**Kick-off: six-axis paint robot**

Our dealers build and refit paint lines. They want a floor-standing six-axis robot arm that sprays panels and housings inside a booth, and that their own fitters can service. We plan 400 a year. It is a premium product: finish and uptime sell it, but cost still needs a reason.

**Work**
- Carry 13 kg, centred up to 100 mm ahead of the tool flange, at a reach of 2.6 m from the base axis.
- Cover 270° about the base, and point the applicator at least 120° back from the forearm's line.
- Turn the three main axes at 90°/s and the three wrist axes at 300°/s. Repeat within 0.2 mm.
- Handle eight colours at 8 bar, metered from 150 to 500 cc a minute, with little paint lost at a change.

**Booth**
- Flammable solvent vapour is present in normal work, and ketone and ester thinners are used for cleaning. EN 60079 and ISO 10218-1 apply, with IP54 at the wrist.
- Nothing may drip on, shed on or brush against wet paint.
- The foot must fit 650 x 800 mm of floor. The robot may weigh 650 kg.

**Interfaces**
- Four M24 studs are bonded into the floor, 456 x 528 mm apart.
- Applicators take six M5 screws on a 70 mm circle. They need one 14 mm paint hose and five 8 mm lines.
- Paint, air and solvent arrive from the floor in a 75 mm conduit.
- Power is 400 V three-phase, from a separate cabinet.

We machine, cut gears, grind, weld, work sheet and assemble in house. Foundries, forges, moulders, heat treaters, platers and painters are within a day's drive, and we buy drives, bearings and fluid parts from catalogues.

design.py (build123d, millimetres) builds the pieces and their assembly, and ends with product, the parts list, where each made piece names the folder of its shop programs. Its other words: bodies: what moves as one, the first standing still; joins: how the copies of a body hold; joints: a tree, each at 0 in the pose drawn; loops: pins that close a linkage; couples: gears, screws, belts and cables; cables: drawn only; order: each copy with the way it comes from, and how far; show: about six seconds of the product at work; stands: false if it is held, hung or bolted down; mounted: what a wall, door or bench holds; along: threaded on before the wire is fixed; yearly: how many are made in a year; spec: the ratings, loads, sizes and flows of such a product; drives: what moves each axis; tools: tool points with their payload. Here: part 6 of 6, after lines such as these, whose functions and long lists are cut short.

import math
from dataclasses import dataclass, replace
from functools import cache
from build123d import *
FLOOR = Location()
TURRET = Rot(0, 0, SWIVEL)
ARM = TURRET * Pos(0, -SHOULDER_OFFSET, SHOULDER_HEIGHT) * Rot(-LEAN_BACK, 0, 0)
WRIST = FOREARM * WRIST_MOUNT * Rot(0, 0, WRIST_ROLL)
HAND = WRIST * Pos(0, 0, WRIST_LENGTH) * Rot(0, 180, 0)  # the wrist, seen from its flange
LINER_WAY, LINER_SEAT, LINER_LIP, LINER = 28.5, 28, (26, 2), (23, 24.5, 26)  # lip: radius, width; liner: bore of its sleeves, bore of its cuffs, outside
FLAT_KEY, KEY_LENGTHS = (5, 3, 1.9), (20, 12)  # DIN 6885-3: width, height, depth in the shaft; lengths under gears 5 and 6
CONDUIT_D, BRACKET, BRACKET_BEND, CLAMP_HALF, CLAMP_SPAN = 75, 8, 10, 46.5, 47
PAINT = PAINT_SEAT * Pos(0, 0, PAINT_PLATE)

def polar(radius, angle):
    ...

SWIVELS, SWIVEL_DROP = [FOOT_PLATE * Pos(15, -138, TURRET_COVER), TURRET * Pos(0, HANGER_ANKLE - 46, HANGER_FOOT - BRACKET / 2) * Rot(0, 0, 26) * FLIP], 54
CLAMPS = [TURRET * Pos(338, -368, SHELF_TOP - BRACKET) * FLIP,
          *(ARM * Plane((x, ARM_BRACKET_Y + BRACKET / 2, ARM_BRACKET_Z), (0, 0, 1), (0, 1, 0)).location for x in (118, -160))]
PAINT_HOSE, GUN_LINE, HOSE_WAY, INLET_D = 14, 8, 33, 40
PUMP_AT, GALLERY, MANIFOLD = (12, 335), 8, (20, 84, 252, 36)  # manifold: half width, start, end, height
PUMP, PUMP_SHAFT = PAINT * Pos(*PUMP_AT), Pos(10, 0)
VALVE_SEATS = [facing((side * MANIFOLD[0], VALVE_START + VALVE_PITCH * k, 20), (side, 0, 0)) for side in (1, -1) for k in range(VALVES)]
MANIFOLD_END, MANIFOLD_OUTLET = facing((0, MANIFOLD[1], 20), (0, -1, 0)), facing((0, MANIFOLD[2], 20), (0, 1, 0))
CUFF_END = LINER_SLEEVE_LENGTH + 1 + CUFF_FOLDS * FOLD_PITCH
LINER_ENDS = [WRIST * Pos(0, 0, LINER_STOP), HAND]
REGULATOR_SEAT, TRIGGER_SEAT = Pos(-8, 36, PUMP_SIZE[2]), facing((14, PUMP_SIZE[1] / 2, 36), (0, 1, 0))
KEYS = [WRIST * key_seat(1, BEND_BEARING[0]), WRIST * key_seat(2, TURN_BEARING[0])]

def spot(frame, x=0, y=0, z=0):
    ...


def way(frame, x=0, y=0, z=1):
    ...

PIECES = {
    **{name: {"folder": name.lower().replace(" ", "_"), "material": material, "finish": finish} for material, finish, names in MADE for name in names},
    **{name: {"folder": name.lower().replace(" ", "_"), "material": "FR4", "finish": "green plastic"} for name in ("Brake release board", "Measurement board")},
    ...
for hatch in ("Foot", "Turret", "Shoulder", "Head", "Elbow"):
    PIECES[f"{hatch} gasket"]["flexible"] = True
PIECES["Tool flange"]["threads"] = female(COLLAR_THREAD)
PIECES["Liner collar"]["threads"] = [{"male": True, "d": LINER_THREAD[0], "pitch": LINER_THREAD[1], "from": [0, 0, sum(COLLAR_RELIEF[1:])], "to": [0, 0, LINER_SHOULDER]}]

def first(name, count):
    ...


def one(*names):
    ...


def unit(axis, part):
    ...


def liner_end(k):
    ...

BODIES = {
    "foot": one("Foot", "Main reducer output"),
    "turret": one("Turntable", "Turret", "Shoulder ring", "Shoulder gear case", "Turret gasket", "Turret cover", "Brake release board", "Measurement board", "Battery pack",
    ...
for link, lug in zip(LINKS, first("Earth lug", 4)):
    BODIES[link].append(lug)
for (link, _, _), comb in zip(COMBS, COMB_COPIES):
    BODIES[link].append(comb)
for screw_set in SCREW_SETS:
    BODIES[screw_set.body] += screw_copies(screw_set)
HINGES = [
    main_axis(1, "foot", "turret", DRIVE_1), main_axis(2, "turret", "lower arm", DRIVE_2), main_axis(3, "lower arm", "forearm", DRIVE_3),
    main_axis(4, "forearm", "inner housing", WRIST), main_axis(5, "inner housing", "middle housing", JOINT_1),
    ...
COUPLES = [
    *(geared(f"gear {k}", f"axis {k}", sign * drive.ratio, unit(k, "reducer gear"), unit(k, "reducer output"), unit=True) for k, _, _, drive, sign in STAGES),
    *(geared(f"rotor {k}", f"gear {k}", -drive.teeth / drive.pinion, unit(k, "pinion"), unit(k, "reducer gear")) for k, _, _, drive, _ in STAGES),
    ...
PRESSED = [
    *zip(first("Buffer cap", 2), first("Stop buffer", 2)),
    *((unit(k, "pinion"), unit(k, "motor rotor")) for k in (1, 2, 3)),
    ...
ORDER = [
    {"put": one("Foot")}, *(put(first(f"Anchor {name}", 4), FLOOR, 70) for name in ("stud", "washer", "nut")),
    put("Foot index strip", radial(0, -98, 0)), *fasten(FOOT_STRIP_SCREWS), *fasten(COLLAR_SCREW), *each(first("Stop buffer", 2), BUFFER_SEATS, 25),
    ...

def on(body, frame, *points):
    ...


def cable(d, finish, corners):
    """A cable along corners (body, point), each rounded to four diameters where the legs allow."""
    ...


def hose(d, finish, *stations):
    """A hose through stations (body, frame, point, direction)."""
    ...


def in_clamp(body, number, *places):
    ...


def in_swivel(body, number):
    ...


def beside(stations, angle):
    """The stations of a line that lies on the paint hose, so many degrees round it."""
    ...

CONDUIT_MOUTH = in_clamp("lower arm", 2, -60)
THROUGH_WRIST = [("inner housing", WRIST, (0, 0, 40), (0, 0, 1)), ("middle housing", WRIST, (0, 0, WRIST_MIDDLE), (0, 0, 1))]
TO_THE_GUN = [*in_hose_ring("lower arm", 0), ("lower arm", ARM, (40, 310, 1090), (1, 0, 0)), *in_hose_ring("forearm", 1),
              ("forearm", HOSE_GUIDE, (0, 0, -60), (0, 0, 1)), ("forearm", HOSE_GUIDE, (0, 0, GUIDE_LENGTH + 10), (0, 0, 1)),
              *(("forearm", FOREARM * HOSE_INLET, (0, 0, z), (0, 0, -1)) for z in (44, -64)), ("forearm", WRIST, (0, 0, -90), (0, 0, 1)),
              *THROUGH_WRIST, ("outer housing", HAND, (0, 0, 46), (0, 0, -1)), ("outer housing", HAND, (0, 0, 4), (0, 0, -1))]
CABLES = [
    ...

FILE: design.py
    # Conduit for paint, solvent, air and dump lines, from the booth's floor to the lower arm. It slides through the fairlead under the foot and is gripped by the hanger's
    # swivelling holder. Past 27 degrees of axis 1 it lays itself round the legs, and at 150 it has drawn 700 from the bight behind the robot
    hose(CONDUIT_D, "black plastic", *(("foot", FLOOR, (x, y, CONDUIT_D / 2), (*polar(1, heading), 0)) for x, y, heading in ((450, 950, 86), (480, 1330, 90), (255, 1555, 180), (30, 1330, 270))),
         ("foot", FLOOR, (25, 1000, CONDUIT_D / 2), (0, -1, 0)), *in_swivel("fairlead", 0), ("fairlead", FLOOR, (38, -230, 200), (0.4, -1, -0.3)), *in_swivel("conduit holder", 1),
         ("conduit holder", TURRET, (72, -620, 280), (0.05, -0.7, 0.7)), ("turret", TURRET, (170, -630, 520), (0.43, 0.73, 0.53)), *in_clamp("turret", 0, 36, 0)),
    hose(CONDUIT_D, "black plastic", *in_clamp("turret", 0, 0, -100), ("turret", TURRET, (360, -70, 600), (0.12, 1, 0.6)), *in_clamp("lower arm", 1, 36), *CONDUIT_MOUTH),
    # A drain hose hangs free from the conduit's lowest place
    hose(22, "black rubber", *(("conduit holder", SWIVELS[1], (0, -34, SWIVEL_DROP + z), (0, 0, 1)) for z in (46, 148))),
    # Two colours to the colour changer
    *(cable(GUN_LINE, "clear", on("lower arm", CLAMPS[2], (shift, -60, CLAMP_HALF - 24), (shift, -150, CLAMP_HALF - 24)) + on("lower arm", PAINT * VALVE_SEATS[k], (0, 0, 115), (0, 0, 64)))
      for k, shift in ((-1, 10), (-2, -10))),
    # The gun's own needle triggers the paint; the valve on the pump shuts the hose for a colour change. The hoses are gripped nowhere between elbow and gun, and so
    # twist over 1.5 m; the controller keeps the sum of axes 4 and 6 within one turn either way
    hose(PAINT_HOSE, "black rubber", ("lower arm", PUMP * TRIGGER_SEAT, (0, 0, 100), (0, 0, 1)), ("lower arm", ARM, (-486, 105, 790), (0.2, 0.8, 0.6)),
         ("lower arm", ARM, (-380, 205, 880), (1, 0.5, 0.5)), *TO_THE_GUN),
    # Atomising air, fan air, trigger pilot, solvent and dump
    *(hose(GUN_LINE, "black rubber", *beside([*CONDUIT_MOUTH, ("lower arm", ARM, (-300, 245, 480), (0, 0, 1)), ("lower arm", ARM, (-310, 220, 850), (0, 0, 1)), *TO_THE_GUN], angle))
      for angle in range(0, 360, 72)),
    hose(2 * LINER[2], "grey plastic", ("turn sleeve", LINER_ENDS[0], (0, 0, CUFF_END), (0, 0, 1)), *THROUGH_WRIST, ("flange", LINER_ENDS[1], (0, 0, CUFF_END), (0, 0, -1))),
]


def servo(axis, rated, peak, speed, **more):
    return {"joint": f"axis {axis}", "by": [unit(axis, "motor stator"), unit(axis, "motor rotor")], "rated": rated, "peak": peak, "speed": speed, "brake": True, **more}


def posed(seconds, angles, swivels, pump):
    return {"move": {**{f"axis {k}": angle for k, angle in enumerate(angles, 1)}, **dict(zip(("fairlead", "conduit holder"), swivels)), "pump": pump}, "seconds": seconds}


product = {
    "name": "Six-axis paint robot with hollow wrist",
    "yearly": 400,
    "pieces": PIECES,
    "bodies": BODIES,
    "joins": [[*pair, "press"] for pair in PRESSED] + [[*one(f"{name} circlip", f"{name} sleeve"), "snap"] for name in ("Bend", "Turn")]
    + [[outer, inner, "crimp"] for k in (1, 2) for inner, outer in zip(liner_end(k), liner_end(k)[1:])]
    + [[buffer, "Shoulder ring-1", "glue"] for buffer in first("Shoulder buffer", 2)],
    "joints": HINGES,
    "couples": COUPLES,
    "loops": [{"type": "slot", "between": [sleeve, gear], "at": spot(key, z=FLAT_KEY[2]), "along": way(key), "axis": way(WRIST)}
              for key, sleeve, gear in zip(KEYS, ("bend sleeve", "turn sleeve"), ("gear 5", "gear 6"))],
    # Ratios 175, 175, 147, 47, 58 and 36. Axes 1 to 3 are rated by their motors, at an efficiency of 0.85; axes 4 to 6 lower, by their teeth
    "drives": [servo(1, 2800, 5000, 100), servo(2, 2800, 5000, 100), servo(3, 800, 1500, 100), servo(4, 60, 100, 465),
               servo(5, 60, 100, 350, **{"with": "axis 4"}), servo(6, 25, 35, 535, **{"with": "axis 4"}),
               # 33 to 200 turns a minute meter 100 to 600 cc of paint
               {"joint": "pump", "by": one("Pump motor case", "Pump motor output"), "rated": 4, "peak": 10, "speed": 1200}],
    "tools": [{"on": "Tool flange-1", "at": spot(HAND), "payload_kg": 13}],
    "cables": CABLES,
    "order": ORDER,
    "show": [posed(1.3, (-53, 28, -35, 70, 52, 0), (20, 45), 0), posed(1.5, (27, 28, -35, 120, -52, 90), (-10, -15), 1080),
             posed(0.6, (27, 45, -25, 120, -70, 90), (-10, -15), 1080), posed(1.5, (-53, 45, -25, 60, 70, -90), (20, 45), 2160),
             posed(1.2, (-23, 20, -70, 100, 180, 180), (15, 20), 2160), posed(1.3, (0, 0, 0, 0, 0, 0), (0, 0), 2160)],
    "stands": False,
    "mounted": ["Foot-1", *first("Anchor stud", 4)],
    "spec": {"grams": 590000, "volts": 400, "ip": 54,
             "flows": [{"of": "paint", "bar": 8, "bore": 8, "in": spot(PAINT * VALVE_SEATS[1], z=-MANIFOLD[0]), "out": spot(PAINT * MANIFOLD_OUTLET, z=-3)}]},
}
